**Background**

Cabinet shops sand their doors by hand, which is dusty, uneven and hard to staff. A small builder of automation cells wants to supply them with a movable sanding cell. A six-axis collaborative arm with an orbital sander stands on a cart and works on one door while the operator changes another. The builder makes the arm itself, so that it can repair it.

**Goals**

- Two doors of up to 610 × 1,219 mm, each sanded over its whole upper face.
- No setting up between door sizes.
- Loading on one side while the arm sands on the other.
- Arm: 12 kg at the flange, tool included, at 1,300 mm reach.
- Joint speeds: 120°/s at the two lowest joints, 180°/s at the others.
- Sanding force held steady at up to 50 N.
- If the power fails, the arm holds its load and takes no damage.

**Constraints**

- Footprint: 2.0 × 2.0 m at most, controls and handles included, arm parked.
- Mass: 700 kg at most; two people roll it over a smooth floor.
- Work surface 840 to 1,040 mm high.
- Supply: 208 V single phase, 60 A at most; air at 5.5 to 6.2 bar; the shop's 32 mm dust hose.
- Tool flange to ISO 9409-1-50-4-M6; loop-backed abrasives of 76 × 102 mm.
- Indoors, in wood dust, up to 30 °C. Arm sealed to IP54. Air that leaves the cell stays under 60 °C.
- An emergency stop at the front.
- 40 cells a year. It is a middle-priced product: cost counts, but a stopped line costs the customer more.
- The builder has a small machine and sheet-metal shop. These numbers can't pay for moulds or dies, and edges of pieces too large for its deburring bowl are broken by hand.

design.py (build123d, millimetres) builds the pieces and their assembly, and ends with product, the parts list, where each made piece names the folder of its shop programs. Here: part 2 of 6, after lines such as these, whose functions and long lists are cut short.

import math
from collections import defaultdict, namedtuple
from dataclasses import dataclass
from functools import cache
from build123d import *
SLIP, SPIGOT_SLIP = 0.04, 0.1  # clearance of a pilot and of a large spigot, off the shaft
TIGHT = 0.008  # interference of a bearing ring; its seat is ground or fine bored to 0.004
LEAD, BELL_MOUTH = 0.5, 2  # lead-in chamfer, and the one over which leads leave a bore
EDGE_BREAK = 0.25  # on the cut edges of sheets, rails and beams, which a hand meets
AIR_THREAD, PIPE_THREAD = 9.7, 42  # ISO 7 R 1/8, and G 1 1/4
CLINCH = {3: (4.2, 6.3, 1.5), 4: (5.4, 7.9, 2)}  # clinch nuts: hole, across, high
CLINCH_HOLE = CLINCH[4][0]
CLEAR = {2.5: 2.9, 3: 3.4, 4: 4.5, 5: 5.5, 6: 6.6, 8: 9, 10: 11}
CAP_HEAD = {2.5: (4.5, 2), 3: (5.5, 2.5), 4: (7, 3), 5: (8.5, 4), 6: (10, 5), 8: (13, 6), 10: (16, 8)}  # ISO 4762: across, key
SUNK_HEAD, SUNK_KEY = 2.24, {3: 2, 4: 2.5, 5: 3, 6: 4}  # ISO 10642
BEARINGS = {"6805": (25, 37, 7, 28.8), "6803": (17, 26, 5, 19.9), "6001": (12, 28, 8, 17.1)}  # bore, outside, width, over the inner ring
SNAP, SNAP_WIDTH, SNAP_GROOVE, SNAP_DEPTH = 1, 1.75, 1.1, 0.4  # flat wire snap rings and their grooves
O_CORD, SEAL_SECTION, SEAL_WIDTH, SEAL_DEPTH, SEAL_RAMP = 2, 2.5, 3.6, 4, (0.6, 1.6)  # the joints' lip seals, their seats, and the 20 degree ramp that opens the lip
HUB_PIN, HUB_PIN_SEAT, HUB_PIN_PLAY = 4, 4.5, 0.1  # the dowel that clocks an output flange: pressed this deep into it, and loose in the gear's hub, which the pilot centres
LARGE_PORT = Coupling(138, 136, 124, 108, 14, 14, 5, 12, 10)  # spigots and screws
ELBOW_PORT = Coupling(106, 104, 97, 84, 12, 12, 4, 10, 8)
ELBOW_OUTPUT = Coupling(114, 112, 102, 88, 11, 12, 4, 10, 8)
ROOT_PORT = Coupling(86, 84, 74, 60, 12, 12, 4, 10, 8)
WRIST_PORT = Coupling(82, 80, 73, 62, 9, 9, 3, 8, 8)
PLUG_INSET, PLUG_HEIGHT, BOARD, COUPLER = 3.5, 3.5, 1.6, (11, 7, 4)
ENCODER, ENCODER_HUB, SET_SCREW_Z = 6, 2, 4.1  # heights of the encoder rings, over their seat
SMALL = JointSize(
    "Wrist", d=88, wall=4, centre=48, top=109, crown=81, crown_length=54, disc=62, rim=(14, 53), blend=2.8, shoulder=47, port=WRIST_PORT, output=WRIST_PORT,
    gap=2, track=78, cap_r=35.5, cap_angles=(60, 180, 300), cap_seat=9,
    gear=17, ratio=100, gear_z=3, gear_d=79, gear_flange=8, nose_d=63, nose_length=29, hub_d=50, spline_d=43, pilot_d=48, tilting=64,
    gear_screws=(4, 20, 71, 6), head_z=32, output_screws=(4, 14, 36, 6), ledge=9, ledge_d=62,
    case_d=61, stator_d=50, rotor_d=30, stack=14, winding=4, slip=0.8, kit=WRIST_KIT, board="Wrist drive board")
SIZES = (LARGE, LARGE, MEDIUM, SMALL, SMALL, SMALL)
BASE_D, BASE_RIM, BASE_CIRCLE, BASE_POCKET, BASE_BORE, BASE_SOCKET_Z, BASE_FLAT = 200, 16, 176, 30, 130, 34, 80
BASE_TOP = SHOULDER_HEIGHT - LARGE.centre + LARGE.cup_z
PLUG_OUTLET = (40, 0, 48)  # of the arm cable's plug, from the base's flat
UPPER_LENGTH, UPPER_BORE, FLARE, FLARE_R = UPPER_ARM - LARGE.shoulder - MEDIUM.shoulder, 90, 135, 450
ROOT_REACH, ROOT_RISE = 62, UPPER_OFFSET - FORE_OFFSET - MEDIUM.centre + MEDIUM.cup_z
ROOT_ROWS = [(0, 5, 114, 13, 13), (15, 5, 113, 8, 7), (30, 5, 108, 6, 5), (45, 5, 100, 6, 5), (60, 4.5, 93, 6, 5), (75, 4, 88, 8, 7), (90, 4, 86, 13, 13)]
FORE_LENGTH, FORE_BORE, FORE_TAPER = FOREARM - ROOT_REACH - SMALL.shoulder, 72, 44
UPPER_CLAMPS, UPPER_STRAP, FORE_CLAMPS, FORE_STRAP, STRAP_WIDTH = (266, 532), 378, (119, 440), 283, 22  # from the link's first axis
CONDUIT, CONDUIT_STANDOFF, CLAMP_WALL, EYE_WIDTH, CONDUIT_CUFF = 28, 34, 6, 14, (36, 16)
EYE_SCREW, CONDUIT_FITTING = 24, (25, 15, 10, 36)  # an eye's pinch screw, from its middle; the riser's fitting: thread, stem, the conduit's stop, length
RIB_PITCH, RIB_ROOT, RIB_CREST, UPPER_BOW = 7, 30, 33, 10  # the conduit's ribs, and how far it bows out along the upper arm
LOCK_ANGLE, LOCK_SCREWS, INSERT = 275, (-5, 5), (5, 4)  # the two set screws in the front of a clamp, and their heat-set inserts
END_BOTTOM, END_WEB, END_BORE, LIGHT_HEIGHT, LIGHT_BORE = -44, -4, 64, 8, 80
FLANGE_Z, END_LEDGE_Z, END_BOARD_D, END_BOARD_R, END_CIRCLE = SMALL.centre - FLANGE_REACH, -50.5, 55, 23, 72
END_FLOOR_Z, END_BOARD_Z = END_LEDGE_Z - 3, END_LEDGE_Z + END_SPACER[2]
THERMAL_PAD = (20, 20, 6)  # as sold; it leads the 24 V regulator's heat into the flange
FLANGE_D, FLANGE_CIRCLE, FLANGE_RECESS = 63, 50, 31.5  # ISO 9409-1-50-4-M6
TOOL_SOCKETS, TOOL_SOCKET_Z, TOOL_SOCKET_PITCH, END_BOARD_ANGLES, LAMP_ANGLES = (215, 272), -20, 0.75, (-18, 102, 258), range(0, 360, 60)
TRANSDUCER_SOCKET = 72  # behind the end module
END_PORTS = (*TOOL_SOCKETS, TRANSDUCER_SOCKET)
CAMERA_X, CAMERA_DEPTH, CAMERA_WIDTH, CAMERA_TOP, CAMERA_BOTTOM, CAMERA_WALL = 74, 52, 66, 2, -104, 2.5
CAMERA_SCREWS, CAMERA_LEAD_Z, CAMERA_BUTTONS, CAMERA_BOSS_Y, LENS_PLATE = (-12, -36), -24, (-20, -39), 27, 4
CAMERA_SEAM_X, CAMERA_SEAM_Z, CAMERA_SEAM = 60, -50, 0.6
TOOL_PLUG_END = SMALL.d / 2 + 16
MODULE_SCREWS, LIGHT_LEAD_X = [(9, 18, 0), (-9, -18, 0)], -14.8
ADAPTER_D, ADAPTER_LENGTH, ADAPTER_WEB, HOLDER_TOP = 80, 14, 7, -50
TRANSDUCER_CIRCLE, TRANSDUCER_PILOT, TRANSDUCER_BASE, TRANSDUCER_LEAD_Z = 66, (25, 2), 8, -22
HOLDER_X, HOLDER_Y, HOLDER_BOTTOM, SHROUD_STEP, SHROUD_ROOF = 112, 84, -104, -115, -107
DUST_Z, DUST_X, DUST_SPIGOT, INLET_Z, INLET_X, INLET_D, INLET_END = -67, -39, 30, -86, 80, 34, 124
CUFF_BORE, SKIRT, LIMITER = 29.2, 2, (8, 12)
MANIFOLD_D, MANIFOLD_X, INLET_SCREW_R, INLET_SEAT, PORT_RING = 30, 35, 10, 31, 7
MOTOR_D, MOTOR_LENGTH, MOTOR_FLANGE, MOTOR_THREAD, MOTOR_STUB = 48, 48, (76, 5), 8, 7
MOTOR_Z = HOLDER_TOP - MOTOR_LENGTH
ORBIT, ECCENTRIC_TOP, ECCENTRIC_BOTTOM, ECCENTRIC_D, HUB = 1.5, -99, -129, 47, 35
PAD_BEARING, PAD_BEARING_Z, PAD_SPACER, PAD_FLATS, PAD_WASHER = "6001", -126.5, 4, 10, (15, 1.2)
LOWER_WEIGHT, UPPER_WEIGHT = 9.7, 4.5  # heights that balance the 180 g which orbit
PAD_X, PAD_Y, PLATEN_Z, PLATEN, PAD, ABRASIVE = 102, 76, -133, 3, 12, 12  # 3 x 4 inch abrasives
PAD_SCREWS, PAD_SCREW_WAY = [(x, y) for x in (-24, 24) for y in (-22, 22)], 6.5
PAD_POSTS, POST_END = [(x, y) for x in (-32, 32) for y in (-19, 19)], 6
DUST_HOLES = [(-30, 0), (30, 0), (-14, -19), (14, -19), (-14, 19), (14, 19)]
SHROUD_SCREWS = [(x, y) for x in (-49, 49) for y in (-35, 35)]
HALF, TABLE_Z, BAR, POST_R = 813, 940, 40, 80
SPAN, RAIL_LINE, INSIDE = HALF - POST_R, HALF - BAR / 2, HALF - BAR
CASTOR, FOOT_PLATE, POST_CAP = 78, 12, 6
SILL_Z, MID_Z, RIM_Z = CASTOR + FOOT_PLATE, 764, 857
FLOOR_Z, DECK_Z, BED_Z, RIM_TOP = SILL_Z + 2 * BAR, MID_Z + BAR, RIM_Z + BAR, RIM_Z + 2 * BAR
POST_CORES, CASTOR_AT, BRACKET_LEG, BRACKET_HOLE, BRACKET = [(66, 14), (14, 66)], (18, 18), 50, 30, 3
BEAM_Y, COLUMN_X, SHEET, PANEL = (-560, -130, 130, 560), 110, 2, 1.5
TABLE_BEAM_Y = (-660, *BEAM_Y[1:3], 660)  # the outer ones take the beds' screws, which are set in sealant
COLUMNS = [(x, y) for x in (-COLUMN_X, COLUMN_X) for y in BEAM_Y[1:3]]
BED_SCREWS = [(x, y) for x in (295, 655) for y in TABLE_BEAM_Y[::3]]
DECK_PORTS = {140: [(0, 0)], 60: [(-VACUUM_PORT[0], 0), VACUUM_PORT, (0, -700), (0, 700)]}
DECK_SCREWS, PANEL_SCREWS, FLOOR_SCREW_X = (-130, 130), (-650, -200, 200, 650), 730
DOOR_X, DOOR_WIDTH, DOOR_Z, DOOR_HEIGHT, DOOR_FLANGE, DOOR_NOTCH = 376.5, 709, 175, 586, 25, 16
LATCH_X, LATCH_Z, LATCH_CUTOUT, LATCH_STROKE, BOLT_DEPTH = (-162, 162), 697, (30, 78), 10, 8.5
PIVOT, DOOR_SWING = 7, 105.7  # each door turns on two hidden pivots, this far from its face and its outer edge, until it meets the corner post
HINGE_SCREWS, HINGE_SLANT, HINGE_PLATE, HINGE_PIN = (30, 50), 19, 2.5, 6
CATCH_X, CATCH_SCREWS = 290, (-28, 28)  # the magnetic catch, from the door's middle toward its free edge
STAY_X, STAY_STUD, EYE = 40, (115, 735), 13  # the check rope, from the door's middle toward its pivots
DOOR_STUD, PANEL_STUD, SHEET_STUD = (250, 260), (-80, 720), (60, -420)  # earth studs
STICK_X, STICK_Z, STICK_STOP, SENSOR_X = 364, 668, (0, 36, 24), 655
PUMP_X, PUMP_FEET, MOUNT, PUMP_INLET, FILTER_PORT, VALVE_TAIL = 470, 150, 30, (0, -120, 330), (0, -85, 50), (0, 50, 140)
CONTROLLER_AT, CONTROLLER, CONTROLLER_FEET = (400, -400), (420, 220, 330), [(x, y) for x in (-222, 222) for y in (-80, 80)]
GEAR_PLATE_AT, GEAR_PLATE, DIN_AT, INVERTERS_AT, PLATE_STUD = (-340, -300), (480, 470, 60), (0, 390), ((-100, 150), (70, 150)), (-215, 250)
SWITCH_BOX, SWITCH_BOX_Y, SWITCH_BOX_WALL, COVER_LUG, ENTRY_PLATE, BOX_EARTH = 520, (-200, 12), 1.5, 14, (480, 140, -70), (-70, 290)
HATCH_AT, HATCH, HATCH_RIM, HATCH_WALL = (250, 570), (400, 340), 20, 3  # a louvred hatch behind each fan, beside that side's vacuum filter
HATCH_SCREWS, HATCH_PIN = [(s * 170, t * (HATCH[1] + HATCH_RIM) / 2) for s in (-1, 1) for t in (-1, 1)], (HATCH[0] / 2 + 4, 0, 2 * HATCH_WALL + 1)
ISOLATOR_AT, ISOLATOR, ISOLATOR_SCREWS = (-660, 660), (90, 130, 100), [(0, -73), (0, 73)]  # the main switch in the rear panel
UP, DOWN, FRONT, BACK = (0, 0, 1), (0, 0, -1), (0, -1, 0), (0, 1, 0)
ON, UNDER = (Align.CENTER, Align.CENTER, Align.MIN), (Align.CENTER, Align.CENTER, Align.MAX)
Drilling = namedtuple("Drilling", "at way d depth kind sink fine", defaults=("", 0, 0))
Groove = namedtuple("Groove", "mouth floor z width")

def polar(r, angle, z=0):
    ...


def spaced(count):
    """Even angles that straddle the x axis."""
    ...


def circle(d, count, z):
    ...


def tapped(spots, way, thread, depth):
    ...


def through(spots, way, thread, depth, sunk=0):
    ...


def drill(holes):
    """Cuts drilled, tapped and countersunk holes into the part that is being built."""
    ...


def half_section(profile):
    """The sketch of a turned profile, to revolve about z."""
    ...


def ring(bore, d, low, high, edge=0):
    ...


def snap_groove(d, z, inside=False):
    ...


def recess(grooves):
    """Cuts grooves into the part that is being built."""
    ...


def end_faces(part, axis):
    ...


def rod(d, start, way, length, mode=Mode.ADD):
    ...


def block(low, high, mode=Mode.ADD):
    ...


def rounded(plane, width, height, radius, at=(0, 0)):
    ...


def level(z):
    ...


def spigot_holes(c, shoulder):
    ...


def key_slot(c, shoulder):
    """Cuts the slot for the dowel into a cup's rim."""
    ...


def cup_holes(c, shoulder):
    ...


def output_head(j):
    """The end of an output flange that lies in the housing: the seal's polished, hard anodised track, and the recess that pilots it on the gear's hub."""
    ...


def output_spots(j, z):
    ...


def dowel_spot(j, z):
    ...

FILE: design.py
def make_output_encoder(kit):
    with BuildPart() as part:
        revolve(half_section(ring(kit.tube, kit.output_ring, ENCODER_HUB + 0.5, ENCODER, 0.3)), Axis.Z)
        rod(2, (0, 0, SET_SCREW_Z), (1, 0, 0), kit.ring, Mode.SUBTRACT)
    return part.part


def make_coupler():
    """A plug and socket in the camera's lead; parted, they pass the cable tube."""
    with BuildPart() as part:
        Box(*COUPLER)
        chamfer(part.edges().filter_by(Axis.X), LEAD)
    return part.part


def standoff_length(kit):
    return next(j.board_z - j.shield_top for j in SIZES if j.kit is kit)


def make_standoff(kit):
    with BuildPart() as part:
        with BuildSketch():
            RegularPolygon(kit.post / 2 + 1, 6, major_radius=False, rotation=30)
        extrude(amount=standoff_length(kit))
        rod(kit.post, (0, 0, 0), DOWN, kit.plate)
        rod(kit.post, (0, 0, standoff_length(kit)), DOWN, 10, Mode.SUBTRACT)
    return part.part


# ================================================================ base and links
def base_profile():
    c, top = LARGE_PORT, BASE_TOP + LARGE_PORT.length
    return [(c.bore / 2, BASE_TOP - 6), (BASE_BORE / 2, BASE_RIM), (BASE_BORE / 2, 0, 1), (BASE_D / 2, 0, 1), (BASE_D / 2, BASE_RIM), (c.d / 2 + 2, BASE_TOP),
            ((c.seat - SPIGOT_SLIP) / 2, BASE_TOP), ((c.seat - SPIGOT_SLIP) / 2, top, LEAD), (c.bore / 2, top, LEAD)]


def base_dowels(z):
    return [(x, 0, z) for x in (-BASE_CIRCLE / 2, BASE_CIRCLE / 2)]


def base_holes():
    return [*through(circle(BASE_CIRCLE, 4, BASE_RIM), DOWN, 10, BASE_RIM), *spigot_holes(LARGE_PORT, level(BASE_TOP)),
            *[Drilling(at, UP, 6.1, 8) for at in base_dowels(0)], *tapped([(0, BASE_FLAT, BASE_SOCKET_Z)], FRONT, 20, 24)]


def base_pockets():
    with BuildSketch(level(BASE_RIM)) as sketch:
        with PolarLocations(BASE_CIRCLE / 2 + 4 + BASE_POCKET / 2, 4, 45):  # scallops for the four bolts
            SlotCenterToCenter(BASE_POCKET, BASE_POCKET)
        with Locations((0, BASE_FLAT)):  # flat for the arm cable's socket
            RectangleRounded(52, 50, 11, align=(Align.CENTER, Align.MIN))
    return sketch.sketch


def make_base():
    with BuildPart() as part:
        revolve(half_section(base_profile()), Axis.Z)
        extrude(base_pockets(), BASE_TOP, mode=Mode.SUBTRACT)
        drill(base_holes())
    return part.part


def make_base_socket():
    """An M23 receptacle on an M20 stem; the base's flat is z = 0."""
    with BuildPart() as part:
        extrude(hexagon(27, 0), 6)
        revolve(half_section([(0, -10), (10, -10, 1), (10, 0), (11.5, 0), (11.5, 18, LEAD), (0, 18)]), Axis.Z)
    return part.part


def make_arm_plug():
    """An angled M23 plug, in its socket's frame; its cable leaves along +x."""
    x, _, z = PLUG_OUTLET
    with BuildPart() as part:
        revolve(half_section([(11.5, 8), (14, 8, LEAD), (14, 26, LEAD), (12.5, 26), (12.5, z + 13, 3), (0, z + 13), (0, 18), (11.5, 18)]), Axis.Z)
        rod(22, (0, 0, z), (1, 0, 0), x)
    return part.part


def far_end(length):
    return Plane((0, 0, length), x_dir=(1, 0, 0), z_dir=DOWN)


def upper_tube_profile():
    a, b, end = LARGE_PORT, ELBOW_PORT, UPPER_LENGTH
    return [(UPPER_BORE / 2, FLARE - 30), (a.seat / 2, a.length + 6), (a.seat / 2, 0, LEAD), (a.neck / 2, 0), (a.neck / 2, a.band), (a.d / 2, a.band), (a.d / 2, a.band + 3),
            (b.d / 2, FLARE, 0, FLARE_R), (b.d / 2, end - b.band), (b.neck / 2, end - b.band), (b.neck / 2, end), (b.seat / 2, end, LEAD),
            (b.seat / 2, end - b.length - 1), (UPPER_BORE / 2, end - b.length - 2)]


def upper_tube_holes():
    return cup_holes(LARGE_PORT, Plane.XY) + cup_holes(ELBOW_PORT, far_end(UPPER_LENGTH))


def make_upper_tube():
    with BuildPart() as part:
        revolve(half_section(upper_tube_profile()), Axis.Z)
        key_slot(LARGE_PORT, Plane.XY)
        key_slot(ELBOW_PORT, far_end(UPPER_LENGTH))
        drill(upper_tube_holes())
    return part.part


def forearm_tube_profile():
    a, b, end = ROOT_PORT, WRIST_PORT, FORE_LENGTH
    return [(FORE_BORE / 2, a.length + 2), (a.seat / 2, a.length + 1), (a.seat / 2, 0, LEAD), (a.neck / 2, 0), (a.neck / 2, a.band), (a.d / 2, a.band), (a.d / 2, a.band + 3),
            (b.d / 2, FORE_TAPER), (b.d / 2, end - b.band), (b.neck / 2, end - b.band), (b.neck / 2, end), (b.seat / 2, end, LEAD),
            (b.seat / 2, end - b.length - 1), (FORE_BORE / 2, end - b.length - 2)]


def forearm_tube_holes():
    return cup_holes(ROOT_PORT, Plane.XY) + cup_holes(WRIST_PORT, far_end(FORE_LENGTH))


def make_forearm_tube():
    with BuildPart() as part:
        revolve(half_section(forearm_tube_profile()), Axis.Z)
        key_slot(ROOT_PORT, Plane.XY)
        key_slot(WRIST_PORT, far_end(FORE_LENGTH))
        drill(forearm_tube_holes())
    return part.part


def root_ends():
    """The forearm root's two couplings, each with the plane of its shoulder."""
    return (ELBOW_OUTPUT, far_end(0)), (ROOT_PORT, Plane((ROOT_REACH, 0, ROOT_RISE), x_dir=UP, z_dir=(1, 0, 0)))


@cache
def root_body(hollow):
    with BuildPart() as body:
        for angle, gap, d, throat, back in ROOT_ROWS:
            c, s, _ = polar(1, angle)
            near, far = gap + hollow * throat, gap + d - hollow * back
            with BuildSketch(Plane((ROOT_REACH, 0, 0), x_dir=(c, 0, -s), z_dir=(s, 0, c))):
                with Locations((-(near + far) / 2, 0)):
                    Circle((far - near) / 2)
        loft()
    return body.part


def forearm_root_holes():
    return [hole for c, shoulder in root_ends() for hole in spigot_holes(c, shoulder)]


def make_forearm_root():
    with BuildPart() as part:
        add(root_body(False))
        add(root_body(True), mode=Mode.SUBTRACT)
        for c, shoulder in root_ends():
            r = (c.seat - SPIGOT_SLIP) / 2
            revolve(shoulder * half_section([(c.bore / 2 + 0.5, 0), (r, 0), (r, c.length, LEAD), (c.bore / 2 + 0.5, c.length)]), Axis(shoulder.origin, shoulder.z_dir))
        drill(forearm_root_holes())
    return part.part


def lock_spots(d):
    """For the set screws that keep the conduit's pull from turning the collar."""
    return [polar(d / 2 + CLAMP_WALL, LOCK_ANGLE, z) for z in LOCK_SCREWS]


def eye_screw(d, side):
    return (d / 2 + CONDUIT_STANDOFF + EYE_SCREW, 7 * side, (EYE_WIDTH - STRAP_WIDTH) / 2)


def make_conduit_clamp(d):
    """A slit collar round a link, with its screw across the slit on the +y side. Along +x stands a slit eye, which a second screw draws shut on the conduit in its sleeve."""
    r, eye, ear = d / 2 + CLAMP_WALL, d / 2 + CONDUIT_STANDOFF, d / 2 + CLAMP_WALL + 5
    with BuildPart() as part:
        with BuildSketch(level(-STRAP_WIDTH / 2)):
            Circle(r)
            with Locations((0, ear - 2)):
                RectangleRounded(14, 16, 2)
            with Locations((r + 1, 0)):
                RectangleRounded(16, 30, 3)
        extrude(amount=STRAP_WIDTH)
        with BuildSketch(level(-STRAP_WIDTH / 2)):
            with Locations((eye, 0)):
                Circle(RIB_ROOT / 2 + 4.5)
                RectangleRounded(2 * EYE_SCREW + 10, 14, 1)  # the eye's stem, and the lug beyond it
                Circle(RIB_ROOT / 2, mode=Mode.SUBTRACT)
                Rectangle(2 * EYE_SCREW, 2, align=(Align.MIN, Align.CENTER), mode=Mode.SUBTRACT)
        extrude(amount=EYE_WIDTH)
        Cylinder(d / 2, STRAP_WIDTH, mode=Mode.SUBTRACT)
        block((-1, 0, -STRAP_WIDTH), (1, d, STRAP_WIDTH), Mode.SUBTRACT)
        rod(CLEAR[4], (-7, ear, 0), (1, 0, 0), 14, Mode.SUBTRACT)
        rod(CLEAR[4], eye_screw(d, -1), BACK, 14, Mode.SUBTRACT)
        drill([Drilling(at, polar(-1, LOCK_ANGLE), INSERT[0], CLAMP_WALL + 1) for at in lock_spots(d)])
    return part.part


def make_insert():
    with BuildPart() as part:
        revolve(half_section(ring(4, INSERT[0], -INSERT[1], 0)), Axis.Z)
    return part.part


def make_conduit_cuff():
    d, length = CONDUIT_CUFF
    with BuildPart() as part:
        revolve(half_section(ring(CONDUIT, d, -length / 2, length / 2, 1.5)), Axis.Z)
    return part.part


def span_length(clamps):
    return clamps[1] - clamps[0] - EYE_WIDTH


def bowed(bow, share):
    return bow * math.sin(math.pi * share) ** 2


def make_conduit_sleeve(clamps, bow):
    """The ribbed wear sleeve on the conduit along a link. Its smooth ends lie in the two eyes, and between them it bows toward -x."""
    length = span_length(clamps)
    ribs = round(length / RIB_PITCH)
    outside = [((k + step) / ribs, d) for k in range(ribs) for step, d in ((0, RIB_ROOT), (0.25, RIB_CREST), (0.75, RIB_CREST))] + [(1, RIB_ROOT)]
    with BuildPart() as part:
        for rows, mode in ((outside, Mode.ADD), ([(k / ribs, CONDUIT) for k in range(ribs + 1)], Mode.SUBTRACT)):
            sections = [(0, -EYE_WIDTH, rows[0][1]), *[(-bowed(bow, share), share * length, d) for share, d in rows], (0, length + EYE_WIDTH, rows[0][1])]
            add(Solid.make_loft([Wire.make_circle(d / 2, Plane((x, 0, z))) for x, z, d in sections], ruled=True), mode=mode)
    return part.part


def make_conduit_fitting():
    """Its claws lock in the conduit's ribs, and its smooth bore keeps the air tube and the lead off the riser's edge."""
    thread, stem, stop, length = CONDUIT_FITTING
    with BuildPart() as part:
        extrude(hexagon(34, 0), stop - 2)
        revolve(half_section([(0, -stem), (thread / 2, -stem, 1), (thread / 2, stop - 2), (18.5, stop - 2), (18.5, length, 1.5), (0, length)]), Axis.Z)
        rod(thread - 6, (0, 0, -stem), UP, stem + stop, Mode.SUBTRACT)
        rod(CONDUIT, (0, 0, stop), UP, length, Mode.SUBTRACT)
    return part.part


def make_strap(d):
    """A hook-and-loop strap round a link, with a loop along +y for the dust hose."""
    with BuildPart() as part:
        with BuildSketch():
            Circle(d / 2 + 2)
            with Locations((0, d / 2 + 20)):
                Circle(19.5)
                Circle(17.5, mode=Mode.SUBTRACT)
            Circle(d / 2, mode=Mode.SUBTRACT)
        extrude(amount=STRAP_WIDTH / 2 - 1, both=True)
    return part.part


# ================================================================ end module and camera
def end_housing_profile():
    j = SMALL
    return [(j.kit.tube / 2, END_WEB, BELL_MOUTH), (END_BORE / 2, END_WEB), (END_BORE / 2, END_BOTTOM, LEAD), (j.d / 2, END_BOTTOM, LEAD), (j.d / 2, -j.gap, 1),
            (j.output.neck / 2, -j.gap), *output_head(j)]


def end_housing_holes():
    j, web, wall = SMALL, SMALL.gear_z - END_WEB, (SMALL.d - END_BORE) / 2
    return [*through(output_spots(j, j.gear_z), DOWN, 4, web), Drilling(dowel_spot(j, j.gear_z), DOWN, HUB_PIN, web + 1, "ream"),
            *tapped(circle(END_CIRCLE, 6, END_BOTTOM), UP, 3, 8), *tapped([(j.d / 2, 0, z) for z in CAMERA_SCREWS], (-1, 0, 0), 4, wall + 2),
            Drilling((j.d / 2, 0, CAMERA_LEAD_Z), (-1, 0, 0), 10, wall + 1), *[Drilling(polar(j.d / 2, a, TOOL_SOCKET_Z), polar(-1, a), 10, wall + 4, "tap", fine=TOOL_SOCKET_PITCH) for a in END_PORTS]]


def make_end_housing():
    with BuildPart() as part:
        revolve(half_section(end_housing_profile()), Axis.Z)
        drill(end_housing_holes())
    return part.part


def tool_flange_profile():
    pilot, under = (END_BORE - SLIP) / 2, END_BOTTOM - LIGHT_HEIGHT
    return [(0, FLANGE_Z + 6), (FLANGE_RECESS / 2, FLANGE_Z + 6), (FLANGE_RECESS / 2, FLANGE_Z, LEAD), (FLANGE_D / 2, FLANGE_Z, LEAD), (FLANGE_D / 2, under - 5),
            (SMALL.d / 2 - 1, under - 5, 2), (SMALL.d / 2 - 1, under), (LIGHT_BORE / 2 - 0.1, under), (LIGHT_BORE / 2 - 0.1, END_BOTTOM, 0.3), (pilot, END_BOTTOM),
            (pilot, END_BOTTOM + 3, LEAD), (END_BOARD_D / 2 + 1.5, END_BOTTOM + 3), (END_BOARD_D / 2 + 1.5, END_LEDGE_Z), (END_BOARD_R - 3, END_LEDGE_Z),
            (END_BOARD_R - 3, END_FLOOR_Z), (0, END_FLOOR_Z)]


def end_board_spots(z):
    return [polar(END_BOARD_R, a, z) for a in END_BOARD_ANGLES]


def tool_flange_holes():
    under = END_BOTTOM - LIGHT_HEIGHT - 5
    return [*tapped(circle(FLANGE_CIRCLE, 4, FLANGE_Z), UP, 6, 9.5), Drilling((-FLANGE_CIRCLE / 2, 0, FLANGE_Z), UP, 6, 6.5, "ream"),
            *through(circle(END_CIRCLE, 6, under), UP, 3, END_BOTTOM - under, SUNK_HEAD), *tapped(end_board_spots(END_LEDGE_Z), DOWN, 2.5, 5.5),
            *[Drilling(polar(LIGHT_BORE / 2, a, END_BOTTOM - 3.5), polar(-1, a), 4, 12) for a in LAMP_ANGLES]]  # the lamps shine through these


def make_tool_flange():
    with BuildPart() as part:
        revolve(half_section(tool_flange_profile()), Axis.Z)
        drill(tool_flange_holes())
    return part.part


def light_ring_profile():
    return ring(LIGHT_BORE, SMALL.d, END_BOTTOM - LIGHT_HEIGHT, END_BOTTOM - 0.1)


def make_light_ring():
    with BuildPart() as part:
        revolve(half_section(light_ring_profile()), Axis.Z)
    return part.part


def make_thermal_pad():
    """As squeezed between the flange's floor and the end board."""
    with BuildPart() as part:
        Box(*THERMAL_PAD[:2], END_BOARD_Z - END_FLOOR_Z, align=ON)
    return part.part


def make_end_board():
    with BuildPart() as part:
        with BuildSketch():
            Circle(END_BOARD_D / 2)
            with Locations(*end_board_spots(0)):
                Circle(1.35, mode=Mode.SUBTRACT)
        extrude(amount=BOARD)
    return part.part


def make_tool_socket():
    with BuildPart() as part:
        revolve(half_section([(0, -13), (5, -13), (5, 0), (6.5, 0), (6.5, 4, 1), (4, 4), (4, -2), (0, -2)]), Axis.Z)
    return part.part


def make_tool_plug():
    end = TOOL_PLUG_END - SMALL.d / 2
    with BuildPart() as part:
        revolve(half_section([(0, -1), (4, -1, LEAD), (4, 4), (5.5, 4, LEAD), (5.5, 9, LEAD), (4.5, 9), (3.5, end), (0, end)]), Axis.Z)
    return part.part


def camera_body(wall):
    with BuildPart() as body:
        extrude(rounded(level(CAMERA_BOTTOM), CAMERA_DEPTH - 2 * wall, CAMERA_WIDTH - 2 * wall, 19 - wall, (CAMERA_X, 0)), CAMERA_TOP - CAMERA_BOTTOM - wall)
        fillet(body.edges().group_by(Axis.Z)[-1], 18 - wall)
    return body.part


def make_camera_shell():
    inner = CAMERA_X - CAMERA_DEPTH / 2
    with BuildPart() as seams:
        block((CAMERA_SEAM_X, -CAMERA_WIDTH, CAMERA_BOTTOM), (CAMERA_SEAM_X + CAMERA_SEAM, CAMERA_WIDTH, CAMERA_TOP + 1))
        block((CAMERA_SEAM_X, -CAMERA_WIDTH, CAMERA_SEAM_Z), (CAMERA_X + CAMERA_DEPTH, CAMERA_WIDTH, CAMERA_SEAM_Z + CAMERA_SEAM))
        add(camera_body(CAMERA_SEAM), mode=Mode.SUBTRACT)
    with BuildPart() as part:
        add(camera_body(0))
        add(seams.part, mode=Mode.SUBTRACT)
        extrude(rounded(Plane.YZ.offset(30), 44, 38, 8, (0, CAMERA_LEAD_Z)), 36)  # saddle on the end housing
        Cylinder(SMALL.d / 2, 200, mode=Mode.SUBTRACT)
        add(camera_body(CAMERA_WALL), mode=Mode.SUBTRACT)
        for z in CAMERA_SCREWS:
            rod(CLEAR[4], (0, 0, z), (1, 0, 0), CAMERA_X, Mode.SUBTRACT)
            rod(8, (inner + CAMERA_WALL - 0.5, 0, z), (1, 0, 0), CAMERA_DEPTH, Mode.SUBTRACT)  # the driver's way, plugged
        rod(10, (0, 0, CAMERA_LEAD_Z), (1, 0, 0), CAMERA_X, Mode.SUBTRACT)
        for z in CAMERA_BUTTONS:
            rod(10, (CAMERA_X, -CAMERA_WIDTH, z), BACK, 2 * CAMERA_WIDTH, Mode.SUBTRACT)
        with Locations(*[(CAMERA_X, y, CAMERA_BOTTOM) for y in (-CAMERA_BOSS_Y, CAMERA_BOSS_Y)]):
            Cylinder(4.5, 14, align=ON)
            Cylinder(1.2, 12, align=ON, mode=Mode.SUBTRACT)
    return part.part


def make_sleeve(d, bore, length):
    """A rubber plug or cable sleeve, drawn as large as it is before it is pushed into its hole."""
    with BuildPart() as part:
        revolve(half_section(ring(bore, d + 0.4, -length, 0, LEAD)), Axis.Z)
    return part.part


def make_lens_plate():
    with BuildPart() as part:
        extrude(rounded(Plane.XY, CAMERA_DEPTH, CAMERA_WIDTH, 19), -LENS_PLATE)
        rod(18, (0, 0, 0), DOWN, LENS_PLATE, Mode.SUBTRACT)
        rod(34.2, (0, 0, -2), DOWN, LENS_PLATE, Mode.SUBTRACT)
        drill(through([(0, y, 0) for y in (-CAMERA_BOSS_Y, CAMERA_BOSS_Y)] + MODULE_SCREWS, DOWN, 3, LENS_PLATE))
        rod(2.4, (LIGHT_LEAD_X, 0, 0), DOWN, LENS_PLATE, Mode.SUBTRACT)
    return part.part


def camera_module_holes():
    return tapped(MODULE_SCREWS, UP, 3, 8)


def make_camera_module():
    with BuildPart() as part:
        extrude(rounded(Plane.XY, 26, 44, 3), 8)
        rod(17.6, (0, 0, -3), UP, 5)
        rod(24, (0, 0, 8), UP, 14)
        block((-17, -15, 22), (17, 15, 50))
        drill(camera_module_holes())
    return part.part


def make_camera_light():
    with BuildPart() as part:
        revolve(half_section(ring(19, 34, -LENS_PLATE, -2)), Axis.Z)
    return part.part


def make_camera_button():
    with BuildPart() as part:
        revolve(half_section([(0, -10), (4.9, -10, LEAD), (4.9, -5), (5.3, -CAMERA_WALL - 0.1), (4.9, -CAMERA_WALL - 0.1), (4.9, 0), (6.5, 0), (6.5, 1.2, LEAD), (4.5, 1.2), (4.5, 2.2, LEAD), (0, 2.2)]), Axis.Z)
    return part.part


# ================================================================ sander
def adapter_profile():
    pilot, boss, low = (FLANGE_RECESS - SLIP) / 2, (TRANSDUCER_PILOT[0] - SLIP) / 2, -ADAPTER_LENGTH - TRANSDUCER_PILOT[1]
    return [(9, low, LEAD), (boss, low, LEAD), (boss, -ADAPTER_LENGTH), (ADAPTER_D / 2, -ADAPTER_LENGTH, 0.3), (ADAPTER_D / 2, -8), (ADAPTER_D / 2 - 3, 0),
            (pilot, 0), (pilot, 4, LEAD), (9, 4, LEAD)]


def transducer_spots(z):
    """The screws of the transducer's base lie between those of its tool side."""
    return [polar(TRANSDUCER_CIRCLE / 2, angle + 45, z) for angle in spaced(4)]


def adapter_holes():
    return [*through(circle(FLANGE_CIRCLE, 4, 0), DOWN, 6, ADAPTER_WEB), Drilling((-FLANGE_CIRCLE / 2, 0, 0), DOWN, 6.1, 7),
            *tapped(transducer_spots(-ADAPTER_LENGTH), UP, 5, 9)]


def make_adapter():
    with BuildPart() as part:
        revolve(half_section(adapter_profile()), Axis.Z)
        for at in circle(FLANGE_CIRCLE, 4, -ADAPTER_WEB):
            rod(CAP_HEAD[6][0] + 1, at, DOWN, ADAPTER_LENGTH, Mode.SUBTRACT)
        drill(adapter_holes())
    return part.part


def transducer_holes():
    return tapped(circle(TRANSDUCER_CIRCLE, 4, HOLDER_TOP), UP, 5, 10)


def make_transducer():
    """It measures the sanding force, which the controller holds steady."""
    r, pilot, depth, seam = ADAPTER_D / 2, TRANSDUCER_PILOT[0] / 2, TRANSDUCER_PILOT[1] + 0.5, HOLDER_TOP + 4
    with BuildPart() as part:
        revolve(half_section([(0, HOLDER_TOP + depth), (pilot, HOLDER_TOP + depth), (pilot, HOLDER_TOP, 0.3), (r, HOLDER_TOP, LEAD), (r, -ADAPTER_LENGTH, 0.3),
                              (pilot, -ADAPTER_LENGTH, 0.3), (pilot, -ADAPTER_LENGTH - depth), (0, -ADAPTER_LENGTH - depth)]), Axis.Z)
        recess([Groove(ADAPTER_D, ADAPTER_D - 1, seam, 0.5)])
        for at in transducer_spots(-ADAPTER_LENGTH - TRANSDUCER_BASE):
            rod(CAP_HEAD[5][0] + 1, at, DOWN, -HOLDER_TOP, Mode.SUBTRACT)
        rod(7, polar(r - 2, TRANSDUCER_SOCKET, TRANSDUCER_LEAD_Z), polar(1, TRANSDUCER_SOCKET), 8)
        drill(through(transducer_spots(-ADAPTER_LENGTH), DOWN, 5, TRANSDUCER_BASE) + transducer_holes())
    return part.part


def make_holder():
    """A cover and dust duct round the motor. The motor's own flange takes the sanding loads, by screws that bear on brass sleeves."""
    top, bottom, under_flange = HOLDER_TOP - 0.2, HOLDER_BOTTOM, HOLDER_TOP - MOTOR_FLANGE[1]
    with BuildPart() as part:
        extrude(rounded(level(bottom), HOLDER_X, HOLDER_Y, 6), top - bottom)
        chamfer(part.edges().group_by(Axis.Z)[-1], 1.5)
        rod(DUST_SPIGOT, (0, 0, DUST_Z), (-1, 0, 0), HOLDER_X / 2 + 26)
        rod(MOTOR_D + 1, (0, 0, bottom), UP, top - bottom, Mode.SUBTRACT)
        rod(MOTOR_FLANGE[0] + 0.4, (0, 0, under_flange), UP, MOTOR_FLANGE[1], Mode.SUBTRACT)
        block((0, -MANIFOLD_D / 2 - 0.3, INLET_Z), (MANIFOLD_X + 0.3, MANIFOLD_D / 2 + 0.3, top), Mode.SUBTRACT)  # the way past the motor's manifold
        rod(MANIFOLD_D + 0.6, (0, 0, INLET_Z), (1, 0, 0), HOLDER_X, Mode.SUBTRACT)  # for the inlet: the holder bears no air pressure
        rod(20, (DUST_X, 0, bottom), UP, DUST_Z - bottom, Mode.SUBTRACT)  # dust passage
        rod(21, (DUST_X + 11, 0, DUST_Z - 1), (-1, 0, 0), HOLDER_X, Mode.SUBTRACT)
        rod(24, (DUST_X - 2, 0, DUST_Z), (-1, 0, 0), HOLDER_X, Mode.SUBTRACT)
        rod(10, (0, 0, INLET_Z), (-1, 0, 0), -DUST_X, Mode.SUBTRACT)  # the exhaust leaves with the dust
        for x, y, z in circle(TRANSDUCER_CIRCLE, 4, under_flange):
            rod(LIMITER[0], (x, y, z), DOWN, LIMITER[1], Mode.SUBTRACT)
            rod(LIMITER[0] + 4, (x, y, z - LIMITER[1] + 1), DOWN, top - bottom, Mode.SUBTRACT)
        for x, y in SHROUD_SCREWS:
            rod(2.8, (x, y, bottom), UP, 16, Mode.SUBTRACT)
    return part.part


def make_limiter():
    d, length = LIMITER
    with BuildPart() as part:
        revolve(half_section([(CLEAR[5] / 2, 0), (d / 2 + 1.5, 0), (d / 2 + 1.5, 1), (d / 2, 1), (d / 2, length, 0.3), (CLEAR[5] / 2, length)]), Axis.Z)
    return part.part


def air_inlet_profile():
    """Along z from the holder's face; its foot stands on the motor's manifold."""
    foot, r, end = MANIFOLD_X - HOLDER_X / 2, INLET_D / 2, INLET_END - HOLDER_X / 2
    return [(0, foot), (MANIFOLD_D / 2, foot, LEAD), (MANIFOLD_D / 2, 0.4), (r, 0.4, LEAD), (r, end - 8), (r - 8, end, 0, -8), (0, end)]


def inlet_screws(z):
    return [(0, side * INLET_SCREW_R, z) for side in (-1, 1)]


def air_inlet_holes():
    foot, port = MANIFOLD_X - HOLDER_X / 2, INLET_X - HOLDER_X / 2
    return [Drilling((0, 0, foot), UP, 6, port - foot + 3), *through(inlet_screws(foot), UP, 5, INLET_SEAT - foot), *tapped([(INLET_D / 2, 0, port)], (-1, 0, 0), AIR_THREAD, 14)]


def make_air_inlet():
    with BuildPart() as part:
        revolve(half_section(air_inlet_profile()), Axis.Z)
        for at in inlet_screws(INLET_SEAT):
            rod(CAP_HEAD[5][0] + 0.5, at, UP, INLET_END, Mode.SUBTRACT)  # for the screws' heads
        drill(air_inlet_holes())
    return part.part


def shroud_wall(z):
    with BuildSketch(level(z)) as sketch:
        RectangleRounded(88, 62, 10)
        RectangleRounded(82, 56, 7, mode=Mode.SUBTRACT)
    return sketch.sketch


def make_dust_skirt():
    with BuildPart() as part:
        extrude(shroud_wall(PLATEN_Z + PLATEN), SKIRT)
    return part.part


def make_shroud():
    with BuildPart() as part:
        extrude(rounded(level(HOLDER_BOTTOM), HOLDER_X, HOLDER_Y, 6), SHROUD_STEP - HOLDER_BOTTOM)
        extrude(shroud_wall(SHROUD_STEP), PLATEN_Z + PLATEN + SKIRT - SHROUD_STEP)
        extrude(rounded(level(SHROUD_ROOF), 82, 56, 7), -30, mode=Mode.SUBTRACT)
        rod(ECCENTRIC_D + 3, (0, 0, HOLDER_BOTTOM), DOWN, 4, Mode.SUBTRACT)
        rod(20, (DUST_X, 0, HOLDER_BOTTOM), DOWN, 8, Mode.SUBTRACT)
        drill(through([(x, y, HOLDER_BOTTOM) for x, y in PAD_POSTS], DOWN, 3, 3, SUNK_HEAD))
        drill([Drilling((x, y, HOLDER_BOTTOM), DOWN, 4, 12) for x, y in SHROUD_SCREWS])
    return part.part


def manifold_holes():
    return tapped([(MANIFOLD_X, 0, INLET_Z + y) for _, y, _ in inlet_screws(0)], (-1, 0, 0), 5, 9)


def make_air_motor():
    with BuildPart() as part:
        rod(MOTOR_D, (0, 0, MOTOR_Z), UP, MOTOR_LENGTH)
        rod(MOTOR_FLANGE[0], (0, 0, HOLDER_TOP), DOWN, MOTOR_FLANGE[1])
        rod(TRANSDUCER_PILOT[0] - SLIP, (0, 0, HOLDER_TOP), UP, TRANSDUCER_PILOT[1])
        rod(22, (0, 0, INLET_Z), (1, 0, 0), MANIFOLD_X)
        rod(MANIFOLD_D, (MANIFOLD_X, 0, INLET_Z), (-1, 0, 0), MANIFOLD_X - MOTOR_D / 2 - 0.5)
        rod(PORT_RING + 2 * O_CORD + 0.4, (MANIFOLD_X, 0, INLET_Z), (-1, 0, 0), 0.8 * O_CORD, Mode.SUBTRACT)
        rod(38, (0, -2.5, MOTOR_Z + 8), UP, 26, Mode.SUBTRACT)  # the cylinder lies off the rotor's axis
        rod(10.06, (0, 0, MOTOR_Z), UP, 2 * MOTOR_LENGTH, Mode.SUBTRACT)
        rod(6, (-MOTOR_D, 0, INLET_Z), (1, 0, 0), 2 * MOTOR_D, Mode.SUBTRACT)
        for hole in manifold_holes():
            rod(hole.d, hole.at, hole.way, hole.depth, Mode.SUBTRACT)
        drill(through(circle(TRANSDUCER_CIRCLE, 4, HOLDER_TOP), DOWN, 5, MOTOR_FLANGE[1]))
    return part.part


def make_air_rotor():
    with BuildPart() as part:
        rod(32, (0, 0, MOTOR_Z + 8.1), UP, 25.8)
        with Locations((0, 0, MOTOR_Z + 8)), PolarLocations(12, 5):
            Box(10, 2, 26, align=ON, mode=Mode.SUBTRACT)  # vane slots
        rod(10, (0, 0, ECCENTRIC_TOP), UP, HOLDER_TOP - ECCENTRIC_TOP)
        rod(MOTOR_THREAD, (0, 0, ECCENTRIC_TOP), DOWN, MOTOR_STUB)
        extrude(hexagon(5, HOLDER_TOP), -6, mode=Mode.SUBTRACT)  # a key holds the rotor while the eccentric is screwed on or off
    return part.part


def eccentric_outline():
    with BuildSketch(level(ECCENTRIC_BOTTOM)) as sketch:
        Circle(ECCENTRIC_D / 2)
        Rectangle(2 * ECCENTRIC_D, HUB, mode=Mode.INTERSECT)
        fillet(sketch.vertices().filter_by(lambda v: abs(v.Y) > 1), 2)
    return sketch.sketch


def pad_bearings():
    """The heights of the lower and the upper pad bearing, and of the upper one's top."""
    width = BEARINGS[PAD_BEARING][2]
    return PAD_BEARING_Z, PAD_BEARING_Z + width + PAD_SPACER, PAD_BEARING_Z + 2 * width + PAD_SPACER


def eccentric_groove():
    """The pad's pull turns with the eccentric, so the outer rings have a slip fit and a snap ring; only the inner ones are pressed."""
    return snap_groove(BEARINGS[PAD_BEARING][1], PAD_BEARING_Z - SNAP_GROOVE, inside=True)

def make_eccentric():
    """The lower weight, opposite the pad, takes its force; the upper one takes the couple that is left."""
    d, depth = BEARINGS[PAD_BEARING][1], pad_bearings()[2] - ECCENTRIC_BOTTOM
    with BuildPart() as part:
        extrude(eccentric_outline(), ECCENTRIC_TOP - ECCENTRIC_BOTTOM)
        block((-2 * HUB, -HUB, ECCENTRIC_BOTTOM + LOWER_WEIGHT), (-HUB / 2, HUB, ECCENTRIC_TOP), Mode.SUBTRACT)
        block((HUB / 2, -HUB, ECCENTRIC_BOTTOM), (2 * HUB, HUB, ECCENTRIC_TOP - UPPER_WEIGHT), Mode.SUBTRACT)
        rod(d, (ORBIT, 0, ECCENTRIC_BOTTOM), UP, depth, Mode.SUBTRACT)
        rod(d - 4, (ORBIT, 0, ECCENTRIC_BOTTOM), UP, depth + 0.5, Mode.SUBTRACT)
        with Locations((ORBIT, 0, 0)):
            recess([eccentric_groove()])
        rod(MOTOR_THREAD, (0, 0, ECCENTRIC_TOP), DOWN, MOTOR_STUB + 1, Mode.SUBTRACT)  # the drive tightens this thread against its shoulder
    return part.part


def pad_spindle_profile(stock=0):
    bore, _, _, over = BEARINGS[PAD_BEARING]
    low, seat, top, journal, collar = PLATEN_Z + 0.3, PLATEN_Z + PLATEN, pad_bearings()[2] - 0.3, (bore + TIGHT) / 2 + stock, math.floor(over) / 2
    return [(0, low), (bore / 2, low, 0.3), (bore / 2, seat), (collar, seat), (collar, PAD_BEARING_Z), (journal, PAD_BEARING_Z), (journal, top, LEAD), (0, top)]


def pad_spindle_holes():
    return tapped([(0, 0, PLATEN_Z + 0.3)], UP, 5, 12)


def make_pad_spindle():
    """Its foot has two flats, by which the platen holds it while their screw is tightened."""
    with BuildPart() as part:
        revolve(half_section(pad_spindle_profile()), Axis.Z)
        with Locations(*[(0, side * (PAD_FLATS / 2 + 2), PLATEN_Z) for side in (-1, 1)]):
            Box(HUB, 4, PLATEN, align=ON, mode=Mode.SUBTRACT)
        drill(pad_spindle_holes())
    return part.part


def make_washer(bore, d, thickness):
    with BuildPart() as part:
        revolve(half_section(ring(bore, d, 0, thickness)), Axis.Z)
    return part.part


def pad_outline(inset):
    with BuildSketch() as sketch:
        RectangleRounded(PAD_X - 2 * inset, PAD_Y - 2 * inset, 5)
        with Locations(*DUST_HOLES):
            Circle(4.5, mode=Mode.SUBTRACT)
    return sketch.sketch


def platen_holes():
    return through([(x, y, 0) for x, y in PAD_POSTS], UP, 3, PLATEN, SUNK_HEAD) + [Drilling((x, y, 0), UP, CLINCH[3][0], PLATEN + 1) for x, y in PAD_SCREWS]


def make_platen():
    with BuildPart() as part:
        extrude(pad_outline(2), PLATEN)
        with BuildSketch():
            Circle((BEARINGS[PAD_BEARING][0] + 0.2) / 2)
            Rectangle(HUB, PAD_FLATS + 0.2, mode=Mode.INTERSECT)
        extrude(amount=PLATEN, mode=Mode.SUBTRACT)
        drill(platen_holes())
    return part.part


def make_pad(thickness, screw_hole=0):
    """The abrasive, or a layer of the screw-on pad, which is open over its four screws and the spindle's."""
    with BuildPart() as part:
        extrude(pad_outline(0), thickness)
        if screw_hole:
            rod(PAD_WASHER[0] + 1, (0, 0, 0), UP, thickness, Mode.SUBTRACT)
            for x, y in PAD_SCREWS:
                rod(screw_hole, (x, y, 0), UP, thickness, Mode.SUBTRACT)
    return part.part


def make_pad_post():
    """The rubber waist of a mount, bonded between its two threaded ends. It leans by the orbit's radius all the way round."""
    length = SHROUD_ROOF - PLATEN_Z - PLATEN - 2 * POST_END
    with BuildPart() as part:
        for z, r in ((0, 4), (2, 2.5), (length - 2, 2.5), (length, 4)):
            with BuildSketch(level(z)), Locations((ORBIT * (1 - z / length), 0)):
                Circle(r)
        loft(ruled=True)
    return part.part


def make_pad_post_end():
    with BuildPart() as part:
        revolve(half_section(ring(3, 8, 0, POST_END)), Axis.Z)
    return part.part


def make_hose_cuff():
    with BuildPart() as part:
        revolve(half_section([(CUFF_BORE / 2, 0), (18, 0), (19.5, 8), (19.5, 52, 1), (16.5, 52), (16.5, 26), (CUFF_BORE / 2, 26)]), Axis.Z)
    return part.part


def make_air_elbow():
    with BuildPart() as part:
        with BuildSketch():
            RegularPolygon(7, 6, major_radius=False)
        extrude(amount=5)
        rod(AIR_THREAD, (0, 0, 0), DOWN, 9)
        rod(13, (0, 0, 0), UP, 19)
        rod(12, (0, 0, 12), (1, 0, 0), 16)
        rod(6, (0, 0, -9), UP, 23, Mode.SUBTRACT)
        rod(8.2, (0, 0, 12), (1, 0, 0), 16, Mode.SUBTRACT)
    return part.part


# ================================================================ cart frame
def cores(height):
    """Heights of a profile's screw cores, over its underside."""
    return range(BAR // 2, height, BAR)


def bar_section(height, plane):
    """Closed-face aluminium profile, 40 wide, with crossed webs that take screws and an M8 core in each cell."""
    with BuildSketch(plane) as sketch:
        RectangleRounded(BAR, height, 2)
        with GridLocations(23, height - 17, 2, 2):
            RectangleRounded(9, 9, 2, mode=Mode.SUBTRACT)
        if height > BAR:
            with GridLocations(23, 0, 2, 1):
                RectangleRounded(9, 26, 2, mode=Mode.SUBTRACT)
        with Locations(*[(0, z - height / 2) for z in cores(height)]):
            Circle(3.4, mode=Mode.SUBTRACT)
    return sketch.sketch


def rail_height(tier):
    return BAR if tier == "mid" else 2 * BAR


def hinge_spots(z):
    """The pivot plates slant inward, so that their screws meet the front rails' webs."""
    return [(s * (DOOR_X + DOOR_WIDTH / 2 - PIVOT - x), PIVOT + y - BAR / 2, z) for s in (-1, 1) for x, y, _ in (polar(r, HINGE_SLANT) for r in HINGE_SCREWS)]


def rail_holes(tier, side):
    """A rail lies along x on z = 0, its outer face toward -y. Tiers: sill, mid, rim; sides: front, rear, side."""
    height, face, end = rail_height(tier), BAR / 2, SPAN - BRACKET_HOLE
    holes = tapped([(x, face, z) for x in (-end, end) for z in cores(height)], FRONT, 6, 11)
    if tier != "rim":
        holes += through([(0, 0, height)], DOWN, 8, height)
        if side != "front":
            holes += tapped([(x, -face, height - face) for x in PANEL_SCREWS], BACK, 5, 11)
    if side == "side" and tier != "mid":
        beams, beam = (BEAM_Y, height) if tier == "sill" else (TABLE_BEAM_Y, BAR)
        holes += through([(x, -face, z) for x in beams for z in cores(beam)], BACK, 8, BAR)
    if tier == "sill":
        holes += tapped([(x, 0, 0) for x in (20 - end, end - 20)], UP, 6, 11)
    if tier == "mid":
        holes += tapped([(x, 0, height) for x in DECK_SCREWS], DOWN, 5, 11)
    if (tier, side) == ("sill", "front"):
        holes += tapped(hinge_spots(height) + [(s * (DOOR_X - CATCH_X) + x, 0, height) for s in (-1, 1) for x in CATCH_SCREWS], DOWN, 5, 11)
    if (tier, side) == ("mid", "front"):
        holes += [Drilling((s * DOOR_X + x, BOLT_DEPTH - face, 0), UP, 8, 7) for s in (-1, 1) for x in LATCH_X]
        holes += tapped(hinge_spots(0), UP, 5, 11) + tapped([(s * (DOOR_X + STAY_X), 0, 0) for s in (-1, 1)], UP, 6, 12)
    if (tier, side) == ("rim", "front"):
        holes += tapped([(x + s * (width / 2 - 14), -face, face) for x, width in button_boxes() for s in (-1, 1)], BACK, 5, 11)
        holes += [Drilling((x, -face, face), BACK, 8, BAR + 1) for x, _ in button_boxes()]
    if tier == "rim" and side != "side":
        holes += tapped([(s * SENSOR_X + x, 0, height) for s in ((1,) if side == "front" else (-1, 1)) for x in (-15, 15)], DOWN, 3, 11)
    return holes


def make_rail(tier, side):
    height = rail_height(tier)
    with BuildPart() as part:
        extrude(bar_section(height, Plane((0, 0, height / 2), x_dir=BACK, z_dir=(1, 0, 0))), SPAN, both=True)
        chamfer([edge for face in end_faces(part, Axis.X) for edge in face.outer_wire().edges()], EDGE_BREAK)
        drill(rail_holes(tier, side))
    return part.part


def beam_holes(height):
    """Floor beams are 80 high, table beams 40."""
    holes = [hole for s in (-1, 1) for hole in tapped([(s * INSIDE, 0, z) for z in cores(height)], (-s, 0, 0), 8, 24)]
    holes += through([(s * COLUMN_X, 0, height) for s in (-1, 1)], DOWN, 8, height)
    if height == BAR:
        return holes + tapped([(s * x, 0, height) for s in (-1, 1) for x, _ in BED_SCREWS[::2]], DOWN, 6, 12)
    holes += tapped([(s * FLOOR_SCREW_X, 0, height) for s in (-1, 1)], DOWN, 5, 11)
    return holes + tapped([(s * PUMP_X + x, 0, height) for s in (-1, 1) for x in (-PUMP_FEET, PUMP_FEET)], DOWN, 6, 12)


def make_beam(height):
    with BuildPart() as part:
        extrude(bar_section(height, Plane((0, 0, height / 2), x_dir=BACK, z_dir=(1, 0, 0))), INSIDE, both=True)
        chamfer([edge for face in end_faces(part, Axis.X) for edge in face.outer_wire().edges()], EDGE_BREAK)
        drill(beam_holes(height))
    return part.part


CENTRE_POST, COLUMN, SPACER = MID_Z - FLOOR_Z, DECK_Z - FLOOR_Z - SHEET, RIM_Z - DECK_Z - SHEET


def upright_holes(length):
    if length == SPACER:
        return through([(0, 0, length)], DOWN, 8, length)
    return tapped([(0, 0, 0)], UP, 8, 25) + tapped([(0, 0, length)], DOWN, 8, 25)


def make_upright(length):
    with BuildPart() as part:
        extrude(bar_section(BAR, Plane.XY), length)
        drill(upright_holes(length))
    return part.part


POST_LENGTH = RIM_TOP - POST_CAP - SILL_Z
TIERS = {"sill": SILL_Z, "mid": MID_Z, "rim": RIM_Z}


def post_section():
    """A quarter round about the origin, with a flat across its inner corner."""
    with BuildSketch() as solid:
        Circle(POST_R)
        Polygon((BAR, 0), (POST_R, 0), (POST_R, POST_R), (0, POST_R), (0, BAR), align=None, mode=Mode.INTERSECT)
    with BuildSketch() as voids:
        offset(solid.sketch, -5, kind=Kind.INTERSECTION)
        Rectangle(3 * POST_R, 10, rotation=45, mode=Mode.SUBTRACT)
        for x, y in POST_CORES:
            with Locations((x + 8, y - 8) if x > y else (x - 8, y + 8)):
                RectangleRounded(28, 28, 6, mode=Mode.SUBTRACT)
        offset(amount=-1.5, kind=Kind.INTERSECTION)
        offset(amount=1.5)
    with BuildSketch() as sketch:
        add(solid.sketch)
        fillet(sketch.vertices(), 1)
        add(voids.sketch, mode=Mode.SUBTRACT)
    return sketch.sketch


def corner_post_holes():
    heights = [low - SILL_Z + z for tier, low in TIERS.items() for z in cores(rail_height(tier))]
    return [*tapped([(BAR / 2, BAR / 2, z) for z in heights], polar(1, 45), 6, 11), *tapped([(x, y, 0) for x, y in POST_CORES], UP, 6, 13),
            *tapped([(x, y, POST_LENGTH) for x, y in POST_CORES], DOWN, 6, 13)]


def make_corner_post():
    with BuildPart() as part:
        extrude(post_section(), POST_LENGTH)
        drill(corner_post_holes())
    return part.part


def post_cap_holes():
    return through([(x, y, POST_CAP) for x, y in POST_CORES], DOWN, 6, POST_CAP, SUNK_HEAD)


def make_post_cap():
    with BuildPart() as part:
        with BuildSketch() as sketch:
            Circle(POST_R)
            Circle(BAR, mode=Mode.SUBTRACT)
            with Locations((0.2, 0.2)):
                Rectangle(POST_R, POST_R, align=Align.MIN, mode=Mode.INTERSECT)
            fillet(sketch.vertices(), 1)
        extrude(amount=POST_CAP)
        drill(post_cap_holes())
    return part.part


def bracket_spots():
    """Where a corner bracket's screws bear, and the way that their heads look."""
    middle = BAR / 2 - BRACKET / math.sqrt(2)
    return [((BAR - BRACKET, -BRACKET_HOLE), (-1, 0, 0)), ((middle, middle), polar(-1, 45)), ((-BRACKET_HOLE, BAR - BRACKET), FRONT)]


def make_corner_bracket(height):
    outer = [(BAR, -BRACKET_LEG), (BAR, 0), (0, BAR), (-BRACKET_LEG, BAR)]
    back = BRACKET * math.tan(math.radians(22.5))
    inner = [(-BRACKET_LEG, BAR - BRACKET), (-back, BAR - BRACKET), (BAR - BRACKET, -back), (BAR - BRACKET, -BRACKET_LEG)]
    with BuildPart() as part:
        with BuildSketch(level(5)) as sketch:
            Polygon(*outer, *inner, align=None)
            for knees, radius in ((outer[1:3], 2 * BRACKET), (inner[1:3], BRACKET)):
                fillet([sketch.vertices().sort_by_distance((*knee, 0))[0] for knee in knees], radius)
        extrude(amount=height - 10)
        for (x, y), way in bracket_spots():
            drill(through([(x, y, z) for z in cores(height)], tuple(-Vector(way)), 6, BRACKET))
    return part.part


def foot_spots():
    along = -BRACKET_HOLE - 20
    return [*POST_CORES, (RAIL_LINE - SPAN, along), (along, RAIL_LINE - SPAN)]


def foot_plate_holes():
    return through([(x, y, 0) for x, y in foot_spots()], UP, 6, FOOT_PLATE) + tapped([(*CASTOR_AT, 0)], UP, 12, FOOT_PLATE + 4)


def make_foot_plate():
    with BuildPart() as part:
        with BuildSketch() as sketch:
            Polygon((POST_R, -70), (POST_R, POST_R), (-70, POST_R), (-70, 30), (30, -70), align=None)
            fillet(sketch.vertices().filter_by(lambda v: min(v.X, v.Y) < 0), 5)
            fillet(sketch.vertices().sort_by_distance((POST_R, POST_R, 0))[0], POST_R)
        extrude(amount=FOOT_PLATE)
        drill(foot_plate_holes())
    return part.part


def make_castor():
    """A levelling castor, standing on its pad."""
    with BuildPart() as part:
        revolve(half_section([(0, 0), (24, 0), (24, 10, 2), (8, 10), (8, 24), (26, 24), (36, 60), (36, CASTOR, 3), (6, CASTOR), (6, CASTOR + FOOT_PLATE - 0.5), (0, CASTOR + FOOT_PLATE - 0.5)]), Axis.Z)
        extrude(rounded(Plane.XZ, 56, 44, 10, (-40, 44)), 18, both=True)
        rod(50, (-52, -12, 28), BACK, 24)
    return part.part


# ================================================================ panels and doors
def four_sides(spots):
    """Spots of the front, and the same ones on the other three sides."""
    return [p for x, y in spots for p in ((x, y), (-y, x), (-x, -y), (y, -x))]


def clinch_holes(spots, way):
    return [Drilling(at, way, CLINCH_HOLE, SHEET + 1) for at in spots]


def stud_hole(at, way):
    return [Drilling(at, way, 4, SHEET + 1)]


def pump_feet():
    return [(s * PUMP_X + x, y) for s in (-1, 1) for x in (-PUMP_FEET, PUMP_FEET) for y in BEAM_Y[2:]]


def floor_screws():
    return [(s * FLOOR_SCREW_X, y) for s in (-1, 1) for y in (BEAM_Y[0], BEAM_Y[3])]


def gear_plate_feet():
    return [(x, -40) for x in (-200, 0, 200)]


def switch_box_feet():
    """The box's own screws; those of the plate's foot go through it too."""
    return [(x, SWITCH_BOX_Y[0] + 30) for x, _ in gear_plate_feet()[::2]]


def floor_holes():
    spots = [(CONTROLLER_AT[0] + x, CONTROLLER_AT[1] + y, SHEET) for x, y in CONTROLLER_FEET]
    spots += [(GEAR_PLATE_AT[0] + x, GEAR_PLATE_AT[1] + y, SHEET) for x, y in gear_plate_feet() + switch_box_feet()]
    return clinch_holes(spots, DOWN) + stud_hole((*SHEET_STUD, 0), UP)


def make_floor():
    with BuildPart() as part:
        with BuildSketch() as sketch:
            Rectangle(2 * INSIDE - 2, 2 * INSIDE - 2)
            chamfer(sketch.vertices(), BAR + 12)
            for spots, thread in ((COLUMNS, 8), (pump_feet(), 6), (floor_screws(), 5)):
                with Locations(*spots):
                    Circle(CLEAR[thread] / 2, mode=Mode.SUBTRACT)
        extrude(amount=SHEET)
        drill(floor_holes())
    return part.part


def deck_screws():
    return four_sides([(x, -RAIL_LINE) for x in DECK_SCREWS])


def deck_holes():
    return stud_hole((*SHEET_STUD, SHEET), DOWN)


def deck_blank():
    with BuildSketch() as sketch:
        Rectangle(2 * HALF - 4, 2 * HALF - 4)
        with GridLocations(2 * HALF, 2 * HALF, 2, 2):
            RectangleRounded(2 * POST_R + 2, 2 * POST_R + 2, 30, mode=Mode.SUBTRACT)
        for d, spots in {CLEAR[8]: COLUMNS + four_sides([(0, -RAIL_LINE)]), CLEAR[5]: deck_screws(), **DECK_PORTS}.items():
            with Locations(*spots):
                Circle(d / 2, mode=Mode.SUBTRACT)
    return sketch.sketch


def make_deck():
    """The bright roof of the cabinet, seen in the gap under the rim."""
    with BuildPart() as part:
        extrude(deck_blank(), SHEET)
        chamfer([edge for face in end_faces(part, Axis.Z) for edge in face.edges()], EDGE_BREAK)
        drill(deck_holes())
    return part.part


def panel_holes(rear, hand=1):
    """For the earth stud and the clinch nuts. hand: -1 for the side panel that is turned over."""
    (u, v), screws = ((-ISOLATOR_AT[0], ISOLATOR_AT[1]), ISOLATOR_SCREWS) if rear else (HATCH_AT, HATCH_SCREWS)
    return stud_hole((hand * PANEL_STUD[0], PANEL_STUD[1], PANEL), DOWN) + clinch_holes([(hand * (u + x), v + y, PANEL) for x, y in screws], DOWN)
